We want to sell a cheap replacement front brake lever for small off-road motorcycles with a cable-worked drum brake. It's the complete right-hand unit, mount included, without the cable. Riders bend these in falls and buy on price, so cost comes first. Plan on 100,000 a year, all black.

It has to go on a standard 22.2 mm handlebar with the 30 mm grip left in place, using ordinary spanners. The cable is the usual one: 2 mm inner wire, an 8 mm barrel nipple up to 10 mm long, and an 8 mm sheath end. The brake's own springs pull the wire back. We need at least 14 mm of cable pull before the lever touches the grip, and between 3 and 5 times the finger force at the cable. Leave room for at least two gloved fingers. Riders must be able to change a cable by the track with no tools and the unit still on the bar, and take up at least 8 mm of slack by hand as the shoes wear.

A hard grab is about 200 N. Nothing may stay bent after that, and the unit mustn't shift on the bar. The lever has to swing freely with its pivot done up tight, and the free end must be blunt in case somebody lands on it. It lives in mud and rain and gets hosed down. Keep it under 200 g, and no longer than 200 mm as packed, with the lever at rest, so it fits our standard carton.

---

## What a 200 N grab does

I put the middle of the finger hollow 92 mm from the pivot. The grab is then 200 × 92 = 18,400 N·mm.

The lever may turn about 35° before it nears the grip. For 14 mm of wire, the nipple must lie at least 14 / (2 × sin 17.5°) = 23 mm from the pivot. A force ratio of 3 or more caps it at 92 / 3 = 31 mm. I choose 28.5 mm.

The wire's own lever arm about the pivot falls from about 28 mm at rest to 23 mm at a full squeeze, so the ratio rises from 3.3 to 4.0. The wire then carries 18,400 / 23 = 800 N. I design for 820 N, and the sheath pushes back on the mount with as much. The pivot carries at most 820 + 200 = 1,020 N.

## Choices weighed

| Question | Option | Result |
|---|---|---|
| Grip on the bar | One-piece split ring | Slides on over the bar's end, so the grip must come off |
| | **Two halves, two bolts** | Goes on from the side |
| Metal of the large pieces | Die-cast zinc | About 115 g of aluminium castings becomes 115 × 6.6 / 2.7 = 280 g; over 200 g |
| | Forged aluminium | Tougher, but fork, slots and bolt holes must all be cut |
| | **Die-cast aluminium** | Light, with most of the shape from the die |
| Pivot | Plain bolt squeezing the fork | 3.6 kN at 6.7 mm from the fork's floor bends a 3.9 mm ear at about 480 MPa; left loose, it can work free |
| | **Shouldered bolt** | Tightens in the lower ear only |
| Holding the cable setting | Hexagon jam nut | Needs a spanner |
| | **Ribbed ring** | Turned by fingers |

## Holding on to the bar

The perch and its cap each have a saddle of less than half a circle, with 1 mm left open at both splits. All the bolt force therefore reaches the bar. The saddles are cast at 22.3 mm to leave room for the coating. Coat under the bolt heads could settle and let the unit shift, so the cap's bolt seats are masked, at the cost of a step in painting.

Two M6 bolts stand 34 mm apart. At 8 N·m each pulls about 8 / (0.22 × 0.006) = 6 kN. The grab tips the clamp with 200 × 109 mm = 22 N·m. A 20 mm wide saddle under 12 kN starts to lift at one edge at roughly 12 × 20 / 6 = 40 N·m.

The bolts load the castings more than the hand does. Peak stress at 8 N·m is estimated at about 150 MPa in the perch and 155 MPa in the cap, against a yield of 160 MPa. At 10 N·m the cap would reach 155 × 10 / 8 = 194 MPa, so 8 N·m is the limit. But riders fit this with a plain spanner, and 10 N·m is usual for such a bolt. Before release the clamp must be strengthened until both castings stay below yield at 10 N·m over the saddle's whole tolerance. The thickness of ring and lugs has to be worked out together with that tolerance, because a thicker ring bends less under the bolts but its skin is strained more as it beds on the bar. Large blends sit where the bending peaks: R6 from the bosses into the arm, and R12 from the cap's bolt seats into its ring.

## A pivot that can be tight and free

A 6.9 mm tongue turns in a 7.2 mm fork, which leaves 0.3 mm between bare faces. Powder coat can reach 0.08 mm, and on all four faces that would take up 0.32 mm and bind, so the fork's inner faces must be masked. The bolt's 7.95 mm shank runs in 8 mm holes through the upper ear and tongue, and 1.5 mm into the lower ear. Its shoulder seats there, with the head still 0.3 mm clear of the upper ear, so tightening cannot pinch the fork.

The seat has 29 mm². At 4 N·m the M5 thread pulls about 3.6 kN, or about 125 MPa. If the lower ear takes 60% of the pivot load, it bears 610 / (1.5 × 7.95) = 51 MPa. A pad under that ear gives 5.1 mm of thread, and a lock nut jams against it.

## Getting the cable in without tools

The nipple goes up into a pocket from below, with its wire in an entry slot. The wire then swings into a slot at mid-height, and the lip below that slot traps it. Nose, lock ring and adjuster each have a slit at least 3 mm wide. Lined up, they let the wire in from the front; turned out of line, they hold it.

The nipple's arc straddles the adjuster's axis, from 2.8 mm outside at rest to 4.4 mm inside at a full squeeze. The wire still bends 6 to 8° under full load, so the adjuster ends in an R12 bell mouth that opens to 14.5°.

The adjuster is M8 × 1.25 with a 24 mm stem. It moves out 10 mm from fully in and still has 8 mm of full thread in the nose.

## Blade and ball

The blade dog-legs from the head to a finger hollow about 60 mm long, then ends in a 16 mm ball 131 mm from the pivot. Head and perch arm are both 15 mm high. Pockets 10.5 mm deep, cored from below, keep the walls even.

At 50 mm from the pivot the bending is 200 × 42 = 8,400 N·mm on a section modulus of about 450 mm³, or 19 MPa. The head, cut by pocket and slots, is worse: an estimated 86 MPa.

## Materials and processes at 100,000 a year

| Piece | Material and finish | Process | What it asks of the shape |
|---|---|---|---|
| Perch | A380, black powder coat | Die cast with slides for saddle, fork and slit; nose, fork, pivot and threads machined | 2° draft, 0.6 mm of stock on the nose; bores, threads and the fork's inner faces masked |
| Clamp cap | A380, black powder coat | Die cast to size | Drawn along the bolts, so holes and lugs taper; bolt seats masked |
| Lever | A380, black powder coat | Die cast; pivot, pocket and wire slot cut in one set-up | Parted in the plane of swing, hollows open downward; pivot hole and pocket masked |
| Adjuster, lock ring | 6061-T6, black anodised | Turned from ribbed bar, slit last | Ribs along the axis; thread cut under size on the adjuster |
| Pivot bolt | 23MnB4, class 8.8, black zinc | Cold headed, thread rolled, shank ground | Radiused neck at the shoulder |

Bought parts are two M6 × 25 small-flange bolts, class 8.8, and one ISO 10511 M5 lock nut, all in black zinc. Clamp bolts, pivot bolt and nut all take an 8 mm spanner.

## Order of assembly

1. Run the lock ring on to the adjuster and screw both into the nose.
2. Grease the tongue and slide it into the fork.
3. Fit the pivot bolt from above, to 4 N·m.
4. Hold the bolt, tighten the nut from below to 4 N·m, and check the swing.
5. Add the cap and start its bolts. They are tightened evenly to 8 N·m on the motorcycle.

## Check against the brief

| Target | Verdict |
|---|---|
| 22.2 mm bar, grip left on, ordinary spanners | Missed: it goes on with the grip left in place, but the 10 N·m usual with a plain spanner would yield the clamp |
| No shift on the bar at 200 N | 22 against 40 N·m by calculation, with the bolt seats masked; to be tested on a painted saddle |
| Standard cable | Met: 8.2 mm pocket and sheath seat, slots of 2.5 mm or more |
| 14 mm of pull | Met: about 15.5 mm, with about 5 mm left to the grip |
| Force ratio 3 to 5 | Met: 3.3 to 4.0 |
| Two gloved fingers | Met: about 60 mm |
| Cable change without tools | Met: slits of 3 mm or more pass the 2 mm wire, and ring and adjuster turn by hand |
| 8 mm of slack by hand | Met: 10 mm |
| No set after 200 N | Missed in the clamp: estimated 86 MPa in the lever and, with the clamp tight, 150 to 155 MPa in perch and cap, against 160, which is too little in hand; to be tested once that is cured |
| Free swing with the pivot tight | 0.3 mm side play between bare faces, or 0.14 mm with the fork masked and 0.08 mm of coat on both faces of the tongue; to be tested |
| Blunt end | Met: 16 mm ball |
| Under 200 g | Estimated 146 g; to be weighed |
| 200 mm packed | Met: about 180 mm |
| Black | Missed where the masks leave bare metal in sight: a thin rim round the clamp bolts' flanges, and inside the fork and the nipple pocket; the buyer has still to be asked whether it may stay |
| Mud, rain and hosing | To be tested |
| Low cost | Not costed: dies, castings, machining and masking have to be priced at 100,000 a year before release |

Not acceptable on a front brake, still uncorrected in the model, and to be put right before release:

- The clamp has little stress in hand. At the ends of the saddle's tolerance, the skin of perch and cap yields once as it beds on the bar.

Trade-offs I accept:

- A grab of 400 N would put about 172 MPa in the lever's head and yield it locally.
- The adjuster's aluminium thread runs in aluminium, so it should be turned only with the cable slack.
- The rest stop is an as-cast face, and the reach, about 66 mm from grip to blade front, is fixed.

design.py (build123d, millimetres) builds the pieces and their assembly, and ends with product, the parts list, where each made piece names the folder of its shop programs. Its other words: bodies: what moves as one, the first standing still; joints: a tree, each at 0 in the pose drawn; after: joints that move first; holds_by: the pair that keeps a setting, or hand, or load; stops: copies that meet at the end of a range; order: each copy with the way it comes from, and how far; show: about six seconds of the product at work; stands: false if it is held, hung or bolted down; mounted: what a wall, door or bench holds; comes_out: pulls right out; part_of: the larger machine; yearly: how many are made in a year; spec: the ratings, loads, sizes and flows of such a product.

FILE: design.py
"""Right-hand cable brake lever for a 22.2 mm handlebar, with split clamp and cable adjuster."""
from functools import cache
from math import radians, sqrt, tan

from build123d import *


# Castings. The bar lies along X. The lever swings in the XY plane, which is also the parting of lever and perch.
DRAFT, CORE_DRAFT = 2, 3
EDGE_R, SMALL_R = 0.8, 0.5
HEIGHT = 15  # perch arm and lever head
HOLLOW_DEPTH, HOLLOW_R = 10.5, 1.2  # pockets from below that keep the walls even

BAR_D, COAT_ROOM = 22.2, 0.1  # standard 7/8 in handlebar; the saddles are cast larger by their coat
CLAMP_D, CLAMP_W, SPLIT, RIM_R = 32.6, 20, 1, 1.2
BOLT_D, BOLT_P, BOLT_Z = 6, 1, 17  # M6, tightened evenly to 8 Nm
BOLT_L = 25
BOSS_R, BOSS_END, BOSS_FLARE = 6.75, 13.5, 4
BOSS_BLEND, ARM_BLEND = 6, 1.5  # the ends of the bosses and the ring sweep into the arm, where the bolts bend the perch most
LUG_R, LUG_H, LUG_FLARE, LUG_HOLE = 6.5, 13.5, 8, 6.6
LUG_BLEND, LUG_SINK = 12, 0.05  # the bolt seats sweep into the cap's ring, where it is bent most, and end just under its face
HEX_AF, HEX_H, HEX_R, HEX_CHAMFER = 8, 4, 4.7, 0.8
FLANGE_D, FLANGE_H, BOLT_CHAMFER = 11, 1.5, 0.6

# Pivot and fork: the bolt's ground shank is borne by both ears, and its thread only holds it down
PIVOT = Vector(3.5, 27)
PIVOT_D, PIVOT_PLAY, PIVOT_LEAD = 8, 0.05, 0.5  # H7 holes, with a lead-in on upper ear and tongue
PIVOT_THREAD, PIVOT_P, PIVOT_TAIL = 5, 0.8, 13.5  # M5; bolt and nut are each tightened to 4 Nm
SEAT_DEPTH = 1.5  # of the shank in the lower ear, where its shoulder bears on 29 mm2
RUN_OUT_D, RUN_OUT = 5.1, 0.8  # plain lead under that seat, for the bolt's neck
NECK_D, NECK_R = 4.4, 0.3  # blank of the rolled thread, which is 6g after plating
PIVOT_COLLAR = 0.8  # round foot of the hexagon, which covers the hole
PAD_D, PAD_H = 9.5, 3.5  # under the lower ear, for a full diameter of thread
NUT_AF, NUT_H, COLLAR_D, COLLAR_H = 8, 4.7, 7.4, 6.2  # ISO 10511 M5
HEAD_LIFT = 0.3  # the bolt seats on its shoulder, so its head cannot pinch the fork
FORK_W, TONGUE_T = 7.2, 6.9
FORK_CENTRE, FORK_R = (15, 41.2), 25  # round floor of the fork
EAR_END, EAR_R, NOTCH = 40, 4, Vector(-9.2, 45.5)
WAIST_Y, WAIST_R = 22.5, 5

# Nose, measured from the pivot along and across the cable
CABLE_ANGLE, CABLE_OFFSET = 22, 25.5
NOSE_FACE, NOSE_END, NOSE_BACK, NOSE_FRONT, NOSE_TAPER = -24.5, -6, 7, 32.5, 1
NOSE_STOCK = 0.6  # milled off the nose, for a square seat under the lock ring
NOSE_HOLLOW = [(-21, 9.5), (-12, 4), (-11, 19), (-21, 19)]  # cored from below
WAIST_HOLLOW = [(-7, 18), (0, 18), (-7, 25)]  # in the perch's own frame, at the toe of the boss's blend
SLIT_W = 3  # loading slit of nose, ring and adjuster, for a 2 mm wire
SLIT_FLOOR, SLIT_REACH = 1, 15  # the nose's slit is cast short of the axis, so the drill's centre stands in metal

# Lever, measured from the pivot along and across its straight front edge
LEVER_ANGLE = 30
PULL, FREE_SWING = 35, 116  # a full squeeze, 3 degrees short of a 30 mm grip; off the bar, the swing until the lever meets the perch
FRONT = 34
BLADE = [  # sections: x, y of the inner edge; x, y of the outer edge; height; width of the rounding
    (1, -11.2, -45, FRONT, HEIGHT, 2),
    (5, -4.3, -28, FRONT, HEIGHT, 2),
    (9, 2.6, -12, FRONT, HEIGHT, 2),
    (12.5, 8.7, 2, FRONT, HEIGHT, 2),
    (16.5, 13.5, 14, FRONT, HEIGHT, 2),
    (23, 16.2, 25, FRONT, HEIGHT, 2),
    (31, 16.5, 33.5, FRONT, HEIGHT, 2),
    (37, 13.8, 39.5, 33.5, HEIGHT, 2),
    (44, 10.6, 46.5, 26.3, HEIGHT, 2.2),
    (54, 6.7, 56.5, 19.7, 15.2, 2.4),
    (66, 3.2, 68, 14.5, 15.6, 2.6),
    (79, 1.4, 80, 10.9, 16, 2.8),
    (92, 1.1, 92, 9, 16, 2.8),
    (105, 2.1, 104.5, 8.2, 15.6, 2.6),
    (116, 3.6, 115, 8.6, 14.8, 2.2),
    (125.5, 5.2, 123.5, 10.4, 14, 2.2),
    (132.5, 7.2, 129, 12.8, 12, 2.4),
    (135.5, 10.5, 132, 15, 6, 2.2),
]
BALL, BALL_D, BALL_BLEND = (130.5, 14.5), 16, 2
FINGERS = (92, 9)  # middle of the finger hollow
BALL_HOLLOW_D = 6.5  # cored from below against sinking, with a rounded mouth
SHOULDER_END, LEVER_NOSE = (14, 7), [(2.8, 40), (-1.2, 28)]
TONGUE_R, TONGUE_ARC = 6.3, 140  # round about the pivot, so it clears the fork's floor at any pull
TONGUE_BACK = [(-1.9, 19.5), (-TONGUE_R, 10)]
NIPPLE_D, NIPPLE_L = 8.2, 11  # pocket for the standard 8 mm barrel nipple, up to 10 long
NIPPLE = Vector(7.5, 27.5)  # its arc straddles the adjuster's axis, and draws 15.5 mm of wire in a full squeeze
WIRE_SLOT_W, WIRE_SLOT_CENTRE, WIRE_SLOT_R = 2.5, (-7, 41.5), 20
LEVER_HOLLOW = [(8.5, 17), (12, 13), (20, 18.5), (31, 20), (50, 12), (66, 6.5), (82, 4),
                (82.5, 8), (67, 11.5), (51, 19.5), (37, 30), (15.5, 30), (15.5, 22)]  # cored from below

# Adjuster and lock ring
THREAD_D, THREAD_P = 8, 1.25  # M8
CREST_PLAY, FLANK_PLAY = 0.015, 0.1  # off the stem's major and pitch diameters, so that it is within 6h after anodising
STEM_L, STEM_CHAMFER, RELIEF_D, RELIEF_W, WIRE_BORE = 24, 1, 6.3, 2, 3.5
BELL_R, BELL_L = 12, 3  # bell mouth in the stem's tip, which the wire runs over
KNOB_D, KNOB_L, KNOB_RIBS = 10.5, 9, 30
SHEATH_D, SHEATH_DEPTH = 8.2, 6.5  # seat for the standard 8 mm sheath end
RING_D, RING_T, RING_RIBS = 17.5, 5, 48
RIB_DEPTH, CHAMFER = 0.3, 0.5
RING_GAP, KNOB_GAP = 2.5, 1.2  # ring to nose, ring to knob
ADJUST_OUT = 6.3  # from here; 10 mm from fully in, with a diameter of thread left in the nose
TAKE_UP = 3
KNOB_TURN, RING_TURN = 23, 52


def by_cable(along, across):
    """A point of the perch, measured from the pivot along and across the cable."""
    return PIVOT + Vector(along, across).rotate(Axis.Z, CABLE_ANGLE)


def on_lever(point):
    """A point of the perch in the lever's own frame, with the lever at rest."""
    return (point - PIVOT).rotate(Axis.Z, -LEVER_ANGLE)


CABLE = Plane(by_cable(NOSE_FACE, CABLE_OFFSET), x_dir=(0, 0, 1), z_dir=by_cable(1, 0) - PIVOT)
BOLT_PLACES = [(0, BOLT_Z), (0, -BOLT_Z)]
UP, DOWN = (Align.CENTER, Align.CENTER, Align.MIN), (Align.CENTER, Align.CENTER, Align.MAX)
SHANK_L = (HEIGHT + FORK_W) / 2 + SEAT_DEPTH + HEAD_LIFT
BELL_D = WIRE_BORE + 2 * (BELL_R - sqrt(BELL_R**2 - BELL_L**2))


def hollow(corners):
    """A drafted pocket from below, which keeps a casting's walls even."""
    with BuildPart() as pocket:
        with BuildSketch(Plane.XY.offset(-HEIGHT / 2 - 1)):
            Polygon(*corners, align=None)
        extrude(amount=HOLLOW_DEPTH + 1, taper=CORE_DRAFT)
        fillet(pocket.edges().filter_by_position(Axis.Z, -HEIGHT / 2, HEIGHT), HOLLOW_R)
    return pocket.part


def lug_face(radius, flare):
    """Both bolt lugs seen along the bolts: round tips on flanks that widen toward the ring."""
    with BuildSketch() as lugs:
        with BuildLine():
            tip = CenterArc((0, BOLT_Z), radius, flare, 180 - 2 * flare)
            foot = (tip @ 0).X + (tip @ 0).Y * tan(radians(flare))
            Polyline(tip @ 1, (-foot, 0), (foot, 0), tip @ 0)
        make_face()
        mirror(about=Plane.XZ)
    return lugs.face()


def saddle():
    """The room of the handlebar."""
    return Solid.make_cylinder((BAR_D + COAT_ROOM) / 2, 2 * CLAMP_W, Plane.YZ.offset(-CLAMP_W))


@cache
def perch_body(stock):
    """The perch's outer shape, with that much stock on the face of the nose."""
    half, face = CLAMP_W / 2, NOSE_FACE - stock
    nose = [by_cable(NOSE_END, NOSE_FRONT), by_cable(face, NOSE_FRONT - NOSE_TAPER), by_cable(face, NOSE_BACK)]
    with BuildPart() as ring:
        Cylinder(CLAMP_D / 2, 2 * CLAMP_W, rotation=(0, 90, 0))
        extrude(Face.make_rect(CLAMP_W, 2 * CLAMP_D), CLAMP_D, taper=DRAFT, mode=Mode.INTERSECT)
    with BuildPart() as boss:
        extrude(Plane.XZ * lug_face(BOSS_R, BOSS_FLARE), WAIST_Y, dir=(0, 1, 0))
        with BuildSketch(Plane.YZ):
            with BuildLine():
                toe = HEIGHT / 2 - LUG_SINK
                end = [(SPLIT / 2 + BOSS_END - z * tan(radians(DRAFT)), z) for z in (CLAMP_D, toe)]
                FilletPolyline((0, 0), (0, CLAMP_D), *end, (WAIST_Y, toe), (WAIST_Y, 0), radius=[0, 0, 0, BOSS_BLEND, 0, 0], close=True)
            make_face()
        extrude(amount=CLAMP_W, both=True, mode=Mode.INTERSECT)
        fillet(boss.edges().filter_by_position(Axis.Z, BOLT_Z, CLAMP_D).sort_by(Axis.Y)[-1], RIM_R)
    with BuildPart() as body:
        with BuildSketch():
            with BuildLine():
                FilletPolyline((half, 0), (half, EAR_END), NOTCH, *nose, (-half, WAIST_Y), (-half, 0),
                               radius=[0, EAR_R, 0, RIM_R, RIM_R, RIM_R, WAIST_R, 0], close=True)
            make_face()
        extrude(amount=HEIGHT / 2, taper=DRAFT)
        add(ring.part)
        split(bisect_by=Plane.XZ, keep=Keep.BOTTOM)
        fillet(body.edges().filter_by(Axis.X).filter_by_position(Axis.Z, HEIGHT / 2, HEIGHT / 2 + 1), ARM_BLEND)
        fillet(body.edges().filter_by_position(Axis.Z, HEIGHT / 2, CLAMP_D).filter_by(Axis.X, reverse=True), EDGE_R)
        arm = body.part
        add(boss.part)
        split(bisect_by=Plane.XZ.offset(-SPLIT / 2), keep=Keep.BOTTOM)
        boss_foot = new_edges(arm, boss.part, combined=body.part)
        fillet([e for e in boss_foot if e.center().Z > HEIGHT / 2 + 1 and e.center().Y > SPLIT], EDGE_R)
        mirror(about=Plane.XY)
        pad_foot = PIVOT - (0, 0, HEIGHT / 2)
        with Locations(pad_foot):
            Cone(PAD_D / 2, PAD_D / 2 + PAD_H * tan(radians(CORE_DRAFT)), PAD_H, align=DOWN)
        fillet(body.edges().filter_by(GeomType.CIRCLE).sort_by_distance(pad_foot)[0], SMALL_R)
    return body.part


def perch_hollows():
    return [hollow([by_cable(*corner) for corner in NOSE_HOLLOW]), hollow(WAIST_HOLLOW)]


def nose_slit():
    """The cast loading slit, which widens from the adjuster's hole to the front."""
    with BuildPart() as slit:
        with BuildSketch(CABLE.offset(-SLIT_W)) as section:
            with Locations((0, -SLIT_FLOOR)):
                Trapezoid(SLIT_W + 2 * SLIT_REACH * tan(radians(CORE_DRAFT)), SLIT_REACH, 90 - CORE_DRAFT, align=(Align.CENTER, Align.MAX))
            fillet(section.vertices().group_by(Axis.Y)[-1], EDGE_R)
        extrude(amount=-NOSE_FACE)
    return slit.part


def pivot_lead(top):
    """The countersink that leads the pivot bolt into a face at that height."""
    return Solid.make_cone(PIVOT_D / 2 + PIVOT_LEAD, PIVOT_D / 2 - PIVOT_LEAD, 2 * PIVOT_LEAD, Plane((0, 0, top), z_dir=(0, 0, -1)))


def make_perch():
    with BuildPart() as perch:
        add(perch_body(NOSE_STOCK))
        split(bisect_by=CABLE, keep=Keep.TOP)
        add([saddle(), nose_slit(), *perch_hollows(), Pos(PIVOT) * pivot_lead(HEIGHT / 2)], mode=Mode.SUBTRACT)
        with Locations(FORK_CENTRE):
            Cylinder(FORK_R, FORK_W, mode=Mode.SUBTRACT)
        with Locations((PIVOT.X, PIVOT.Y, -FORK_W / 2 - SEAT_DEPTH)):  # one bore through the upper ear into the lower, and M5 under it
            Cylinder(PIVOT_D / 2, HEIGHT, align=UP, mode=Mode.SUBTRACT)
            CounterBoreHole(PIVOT_THREAD / 2, RUN_OUT_D / 2, RUN_OUT)
        with BuildSketch(Plane.XZ):  # M6 for the clamp bolts
            with Locations(BOLT_PLACES):
                Circle(BOLT_D / 2)
        extrude(amount=-BOSS_END - 1, mode=Mode.SUBTRACT)
        with BuildSketch(CABLE):  # M8 for the adjuster
            Circle(THREAD_D / 2)
        extrude(amount=-NOSE_FACE, mode=Mode.SUBTRACT)
    return perch.part


def cap_holes():
    """The cored bolt holes widen from the seats to the split."""
    with BuildPart() as holes:
        with Locations(BOLT_PLACES):
            Cone(LUG_HOLE / 2 + LUG_H * tan(radians(CORE_DRAFT)), LUG_HOLE / 2, LUG_H, align=UP)
    return holes.part


def make_cap():
    """Drawn from its die along Z, with the split face on z = 0."""
    with BuildPart() as cap:
        with Locations((0, 0, -SPLIT / 2)):
            Cylinder(CLAMP_D / 2, 2 * CLAMP_W, rotation=(0, 90, 0))
        extrude(Face.make_rect(CLAMP_W, 2 * CLAMP_D), CLAMP_D, taper=DRAFT, mode=Mode.INTERSECT)
        fillet(cap.edges().filter_by(GeomType.ELLIPSE), RIM_R)
        with BuildPart() as lugs:
            extrude(lug_face(LUG_R, LUG_FLARE), CLAMP_D / 2, dir=(0, 0, 1), taper=DRAFT)
            with BuildSketch(Plane.YZ) as side:
                Rectangle(2 * CLAMP_D, LUG_H, align=(Align.CENTER, Align.MIN))
                with Locations((0, -SPLIT / 2)):
                    Circle(CLAMP_D / 2 - LUG_SINK)
                fillet(side.vertices().group_by(Axis.Y)[-1].filter_by_position(Axis.X, -BOLT_Z, BOLT_Z), LUG_BLEND)
            extrude(amount=CLAMP_W, both=True, mode=Mode.INTERSECT)
            fillet(lugs.edges().filter_by_position(Axis.Z, LUG_H - 0.1, CLAMP_D).sort_by(Axis.Y)[-1], SMALL_R)
        fillet([e for e in cap.edges(Select.NEW) if e.center().Z > 1], EDGE_R)
        add(Pos(Z=-SPLIT / 2) * saddle(), mode=Mode.SUBTRACT)
        add(cap_holes(), mode=Mode.SUBTRACT)
    return cap.part


def faired(rows):
    """Twice as many rows, on smooth curves that never overshoot the given ones."""
    out = [rows[0]]
    for before, row, after in zip(rows, rows[1:], rows[2:]):
        out += [[(a + b) / 2 for a, b in zip(before, row)], [(a + 6 * b + c) / 8 for a, b, c in zip(before, row, after)]]
    return [*out, [(a + b) / 2 for a, b in zip(*rows[-2:])], rows[-1]]


def blade_section(x0, y0, x1, y1, height, rounding):
    """Upper half of the blade: a flat top, and crowned flanks that lean in from the parting line."""
    across, top = Vector(x1 - x0, y1 - y0), height / 2
    half, lean = across.length / 2, top * tan(radians(DRAFT))
    with BuildLine() as section:
        flank = Bezier((half, 0), (half - lean, 0.85 * top), (half - lean, top), (half - rounding, top))
        mirror(flank, about=Plane.YZ)
        Line((half - rounding, top), (rounding - half, top))
        Line((-half, 0), (half, 0))
    return Plane(Vector(x0, y0) + across / 2, x_dir=across, z_dir=across.cross(Vector(0, 0, 1))) * Face(section.wire())


def ball_hollow():
    with BuildPart() as pocket:
        with Locations((*BALL, -BALL_D / 2)):
            Cone(BALL_HOLLOW_D / 2, BALL_HOLLOW_D / 2 - HOLLOW_DEPTH * tan(radians(CORE_DRAFT)), HOLLOW_DEPTH, align=UP)
        fillet(pocket.edges().sort_by(Axis.Z)[-1], HOLLOW_R)
    return pocket.part


@cache
def lever_body():
    """The lever's outer shape: blade, ball, head and tongue."""
    notch, far = on_lever(NOTCH), 2 * BALL[0]
    with BuildPart() as plan:  # nose and tongue
        with BuildSketch():
            with BuildLine():
                eye = CenterArc((0, 0), TONGUE_R, 180, TONGUE_ARC)
                rise = eye @ 1 + (eye % 1) * TONGUE_R
                Polyline(eye @ 1, rise, (far, 0), (far, LEVER_NOSE[0][1]), *LEVER_NOSE, *TONGUE_BACK, eye @ 0)
            make_face()
        extrude(amount=HEIGHT, taper=DRAFT)
    with BuildPart() as cheeks:  # room for the ears; its wall is the shoulder that rests on them
        with BuildSketch(Plane.XY.offset(TONGUE_T / 2)):
            Polygon(notch + (notch - Vector(SHOULDER_END)) / 2, (-20, 0), (0, -20), (20, -20), SHOULDER_END, align=None)
        extrude(amount=HEIGHT / 2, taper=-DRAFT)
        fillet(cheeks.edges().group_by(Axis.Z)[0], SMALL_R)
    with BuildPart() as body:
        loft([blade_section(*row) for row in faired(BLADE)])
        add(plan.part, mode=Mode.INTERSECT)
        add(cheeks.part, mode=Mode.SUBTRACT)
        top = body.edges().filter_by_position(Axis.Z, HEIGHT / 2 - 0.1, HEIGHT)
        fillet([e for e in top if e.center().X < SHOULDER_END[0] and e.center().Y < FRONT - 3], SMALL_R)
        mirror(about=Plane.XY)
        with Locations(BALL):
            Sphere(BALL_D / 2, rotation=(90, 0, 0))
        fillet(body.faces().filter_by(GeomType.SPHERE).edges().filter_by(GeomType.BSPLINE), BALL_BLEND)
        add(ball_hollow(), mode=Mode.SUBTRACT)
        fillet(body.edges(Select.NEW), HOLLOW_R)
    return body.part


def entry_slot():
    """Lets the wire in from below, from the nipple pocket to the front edge."""
    with BuildPart() as slot:
        with BuildSketch():
            with Locations(NIPPLE):
                Rectangle(WIRE_SLOT_W, FRONT / 2, align=(Align.CENTER, Align.MIN))
        extrude(amount=-HEIGHT, taper=-CORE_DRAFT)
    return slot.part


def make_lever():
    with BuildPart() as lever:
        add(lever_body())
        add([hollow(LEVER_HOLLOW), entry_slot(), pivot_lead(TONGUE_T / 2)], mode=Mode.SUBTRACT)
        Hole(PIVOT_D / 2)
        with BuildSketch(Plane.XY.offset(NIPPLE_L / 2)):
            with Locations(NIPPLE):
                Circle(NIPPLE_D / 2)
        extrude(amount=-HEIGHT, mode=Mode.SUBTRACT)
        with Locations(WIRE_SLOT_CENTRE):
            Cylinder(WIRE_SLOT_R, WIRE_SLOT_W, mode=Mode.SUBTRACT)
    return lever.part


def ribs(diameter, count):
    """Section of the ribbed bar that gives the fingers their grip."""
    return [Vector(diameter / 2 - RIB_DEPTH * (k % 2), 0).rotate(Axis.Z, 180 * k / count) for k in range(2 * count)]


def make_adjuster():
    """The knob's shoulder is on z = 0 and the stem points up; the slit opens to +Y."""
    with BuildPart() as adjuster:
        with BuildSketch(Plane.XZ):
            with BuildLine():
                bell = RadiusArc((WIRE_BORE / 2, STEM_L - BELL_L), (BELL_D / 2, STEM_L), BELL_R)
                Polyline(bell @ 0, (WIRE_BORE / 2, -KNOB_L), (KNOB_D / 2, -KNOB_L), (KNOB_D / 2, 0), (RELIEF_D / 2, 0),
                         (RELIEF_D / 2, RELIEF_W), (THREAD_D / 2, RELIEF_W), (THREAD_D / 2, STEM_L), bell @ 1)
            make_face()
        revolve()
        chamfer(adjuster.edges().filter_by(GeomType.CIRCLE).group_by(SortBy.LENGTH)[-1], CHAMFER)
        chamfer(adjuster.edges().group_by(Axis.Z)[-1].sort_by(SortBy.LENGTH)[-1], STEM_CHAMFER)
        with Locations((0, 0, -KNOB_L)):
            Cylinder(SHEATH_D / 2, SHEATH_DEPTH, align=UP, mode=Mode.SUBTRACT)
        with BuildSketch():
            Polygon(*ribs(KNOB_D, KNOB_RIBS), align=None)
        extrude(amount=STEM_L, both=True, mode=Mode.INTERSECT)
        Box(SLIT_W, KNOB_D, 2 * STEM_L, align=(Align.CENTER, Align.MIN, Align.CENTER), mode=Mode.SUBTRACT)
    return adjuster.part


def make_lock_ring():
    with BuildPart() as ring:
        Cylinder(RING_D / 2, RING_T, align=UP)
        chamfer(ring.edges().filter_by(GeomType.CIRCLE), CHAMFER)
        with BuildSketch():
            Polygon(*ribs(RING_D, RING_RIBS), align=None)
        extrude(amount=RING_T, mode=Mode.INTERSECT)
        Hole(THREAD_D / 2)
        Box(SLIT_W, RING_D, 2 * RING_T, align=(Align.CENTER, Align.MIN, Align.CENTER), mode=Mode.SUBTRACT)
    return ring.part


def hex_head():
    with BuildPart() as head:
        Cylinder(HEX_R, HEX_H, align=UP)
        chamfer(head.edges().sort_by(Axis.Z)[-1], HEX_CHAMFER)
        with BuildSketch():
            RegularPolygon(HEX_AF / 2, 6, major_radius=False)
        extrude(amount=HEX_H, mode=Mode.INTERSECT)
    return head.part


def make_pivot_bolt():
    with BuildPart() as bolt:
        add(hex_head())
        Cylinder(HEX_R, PIVOT_COLLAR, align=UP)
        Cylinder((PIVOT_D - PIVOT_PLAY) / 2, SHANK_L, align=DOWN)
        Cylinder(NECK_D / 2, SHANK_L + PIVOT_TAIL, align=DOWN)
        fillet(bolt.edges(Select.NEW), NECK_R)
        with Locations((0, 0, -SHANK_L - PIVOT_P)):
            Cylinder(PIVOT_THREAD / 2, PIVOT_TAIL - PIVOT_P, align=DOWN)
        chamfer(bolt.edges().sort_by(Axis.Z)[0], CHAMFER)
    return bolt.part


def make_clamp_bolt():
    with BuildPart() as bolt:
        Cylinder(FLANGE_D / 2, FLANGE_H, align=UP)
        chamfer(bolt.edges().sort_by(Axis.Z)[-1], BOLT_CHAMFER)
        with Locations((0, 0, FLANGE_H)):
            add(hex_head())
        Cylinder(BOLT_D / 2, BOLT_L, align=DOWN)
        chamfer(bolt.edges().sort_by(Axis.Z)[0], BOLT_CHAMFER)
    return bolt.part


def make_lock_nut():
    with BuildPart() as nut:
        with BuildSketch():
            RegularPolygon(NUT_AF / 2, 6, major_radius=False)
        extrude(amount=NUT_H)
        Cylinder(COLLAR_D / 2, COLLAR_H, align=UP)
        Hole(PIVOT_THREAD / 2)
    return nut.part


BAR = Pos(Z=BOLT_Z + BOSS_R)
NOSE, LEVER = BAR * CABLE.location, BAR * Location(PIVOT, (0, 0, LEVER_ANGLE))
INWARD, TURNS = CABLE.z_dir, 360 / THREAD_P

BACKED_OFF, FULLY_IN, LOCKED_OUT = -KNOB_GAP * TURNS, -(RING_GAP + KNOB_GAP) * TURNS, (RING_GAP + ADJUST_OUT) * TURNS

product = {
    "name": "Cable brake lever", "yearly": 100000, "part_of": "motorcycle", "stands": False,
    # Perch and cap are clamped on the motorcycle's handlebar, which the bolts draw up against; the bar is not drawn
    "mounted": ["Perch-1", "Clamp cap-1"],

    # "black paint" is powder coat, and "blackened steel" is black zinc plate
    "pieces": {
        "Perch": {"folder": "perch", "material": "aluminium A380", "finish": "black paint", "threads": [
            {"male": False, "d": THREAD_D, "pitch": THREAD_P, "from": list(CABLE.origin), "to": list(by_cable(NOSE_END, CABLE_OFFSET))},
            {"male": False, "d": PIVOT_THREAD, "pitch": PIVOT_P, "from": [PIVOT.X, PIVOT.Y, -FORK_W / 2 - SEAT_DEPTH - RUN_OUT],
             "to": [PIVOT.X, PIVOT.Y, -HEIGHT / 2 - PAD_H]}]},
        "Clamp cap": {"folder": "cap", "material": "aluminium A380", "finish": "black paint"},
        "Lever": {"folder": "lever", "material": "aluminium A380", "finish": "black paint"},
        "Adjuster": {"folder": "adjuster", "material": "aluminium 6061-T6", "finish": "black anodised", "threads": [
            {"male": True, "d": THREAD_D, "pitch": THREAD_P, "from": [0, 0, RELIEF_W], "to": [0, 0, STEM_L]}]},
        "Lock ring": {"folder": "lock_ring", "material": "aluminium 6061-T6", "finish": "black anodised", "threads": [
            {"male": False, "d": THREAD_D, "pitch": THREAD_P, "from": [0, 0, 0], "to": [0, 0, RING_T]}]},
        "Pivot bolt": {"folder": "pivot_bolt", "material": "bolt steel 23MnB4", "finish": "blackened steel", "threads": [
            {"male": True, "d": PIVOT_THREAD, "pitch": PIVOT_P, "from": [0, 0, -SHANK_L - PIVOT_P], "to": [0, 0, -SHANK_L - PIVOT_TAIL]}]},
        "Clamp bolt": {"bought": f"small-flange hexagon bolt M{BOLT_D}x{BOLT_L}, 8 across flats, class 8.8, black zinc", "material": "steel",
                       "finish": "blackened steel", "grams": 7, "threads": [{"male": True, "d": BOLT_D, "pitch": BOLT_P, "from": [0, 0, 0], "to": [0, 0, -BOLT_L]}]},
        "Lock nut": {"bought": f"thin lock nut M{PIVOT_THREAD} with nylon ring, {NUT_AF} across flats, black zinc", "material": "steel",
                     "finish": "blackened steel", "grams": 1.6, "threads": [
            {"male": False, "d": PIVOT_THREAD, "pitch": PIVOT_P, "from": [0, 0, 0], "to": [0, 0, COLLAR_H]}]},
    },
    "bodies": {"perch": ["Perch-1"], "lever": ["Lever-1"], "adjuster": ["Adjuster-1"], "ring": ["Lock ring-1"]},
    "joints": [
        # On the motorcycle the grip ends the pull, and the brake's springs return the lever through the cable, not the hand
        {"name": "pull", "type": "hinge", "on": "perch", "moves": "lever", "at": list(LEVER.position), "axis": [0, 0, -1],
         "range": [0, FREE_SWING], "holds_by": "hand"},
        {"name": "adjust", "type": "screw", "on": "perch", "moves": "adjuster", "at": list(NOSE.position), "axis": list(-INWARD), "pitch": THREAD_P,
         "range": [FULLY_IN, STEM_L * TURNS], "after": {"lock": BACKED_OFF}, "comes_out": True, "holds_by": ["Lock ring-1", "Perch-1"]},
        {"name": "lock", "type": "screw", "on": "adjuster", "moves": "ring", "at": list(NOSE.position), "axis": list(INWARD), "pitch": THREAD_P,
         "range": [BACKED_OFF, LOCKED_OUT], "after": {"adjust": ADJUST_OUT * TURNS}},
    ],
    "stops": [
        {"joint": "pull", "at": 0, "between": ["Lever-1", "Perch-1"]},
        {"joint": "pull", "at": FREE_SWING, "between": ["Lever-1", "Perch-1"]},
        {"joint": "adjust", "at": FULLY_IN, "between": ["Lock ring-1", "Perch-1"]},
        {"joint": "lock", "at": BACKED_OFF, "between": ["Lock ring-1", "Adjuster-1"]},
        {"joint": "lock", "at": LOCKED_OUT, "between": ["Lock ring-1", "Perch-1"]},
    ],
    "order": [
        {"put": ["Perch-1"]},
        {"group": "adjuster", "steps": [{"put": ["Adjuster-1"]}, {"put": ["Lock ring-1"], "from": list(INWARD), "travel": STEM_L + 2}]},
        {"put": ["@adjuster"], "from": list(-INWARD), "travel": STEM_L},
        {"put": ["Lever-1"], "from": list(INWARD), "travel": 30},
        {"put": ["Pivot bolt-1"], "from": [0, 0, 1], "travel": 30},
        {"put": ["Lock nut-1"], "from": [0, 0, -1], "travel": 20},
        {"put": ["Clamp cap-1"], "from": [0, -1, 0], "travel": 20},
        {"put": ["Clamp bolt-1", "Clamp bolt-2"], "from": [0, -1, 0], "travel": 30},
    ],
    "spec": {
        "loads": [{"on": "Lever-1", "newtons": 200, "way": [0.5, -0.87, 0], "at": list((LEVER * Pos(FINGERS)).position)},
                  {"on": "Adjuster-1", "newtons": 820, "way": list(INWARD)}],  # the hand, and the sheath's thrust that it causes at full pull
    },
    "show": [
        {"move": {"pull": PULL}, "seconds": 1.1}, {"move": {"pull": 0}, "seconds": 0.7},
        {"move": {"adjust": TAKE_UP * TURNS}, "seconds": 1.3}, {"move": {"lock": (RING_GAP + TAKE_UP) * TURNS}, "seconds": 1.7},
        {"move": {"pull": PULL}, "seconds": 1.1}, {"move": {"pull": 0}, "seconds": 0.7},
    ],
}

if __name__ == "__main__":
    clamp_bolt = make_clamp_bolt()
    assembly = Compound(children=[
        BAR * make_perch(),  # Perch-1
        BAR * Location((0, -SPLIT / 2, 0), (90, 0, 0)) * make_cap(),  # Clamp cap-1
        *[BAR * Location((x, -SPLIT / 2 - LUG_H, z), (90, 0, 0)) * clamp_bolt for x, z in BOLT_PLACES],  # Clamp bolt
        LEVER * make_lever(),  # Lever-1
        BAR * Pos(PIVOT) * Pos(Z=HEIGHT / 2 + HEAD_LIFT) * make_pivot_bolt(),  # Pivot bolt-1
        BAR * Pos(PIVOT) * Location((0, 0, -HEIGHT / 2 - PAD_H), (180, 0, 0)) * make_lock_nut(),  # Lock nut-1
        NOSE * Location((0, 0, -RING_GAP - RING_T), (0, 0, -RING_TURN)) * make_lock_ring(),  # Lock ring-1
        NOSE * Location((0, 0, -RING_GAP - RING_T - KNOB_GAP), (0, 0, -KNOB_TURN)) * make_adjuster(),  # Adjuster-1
    ])
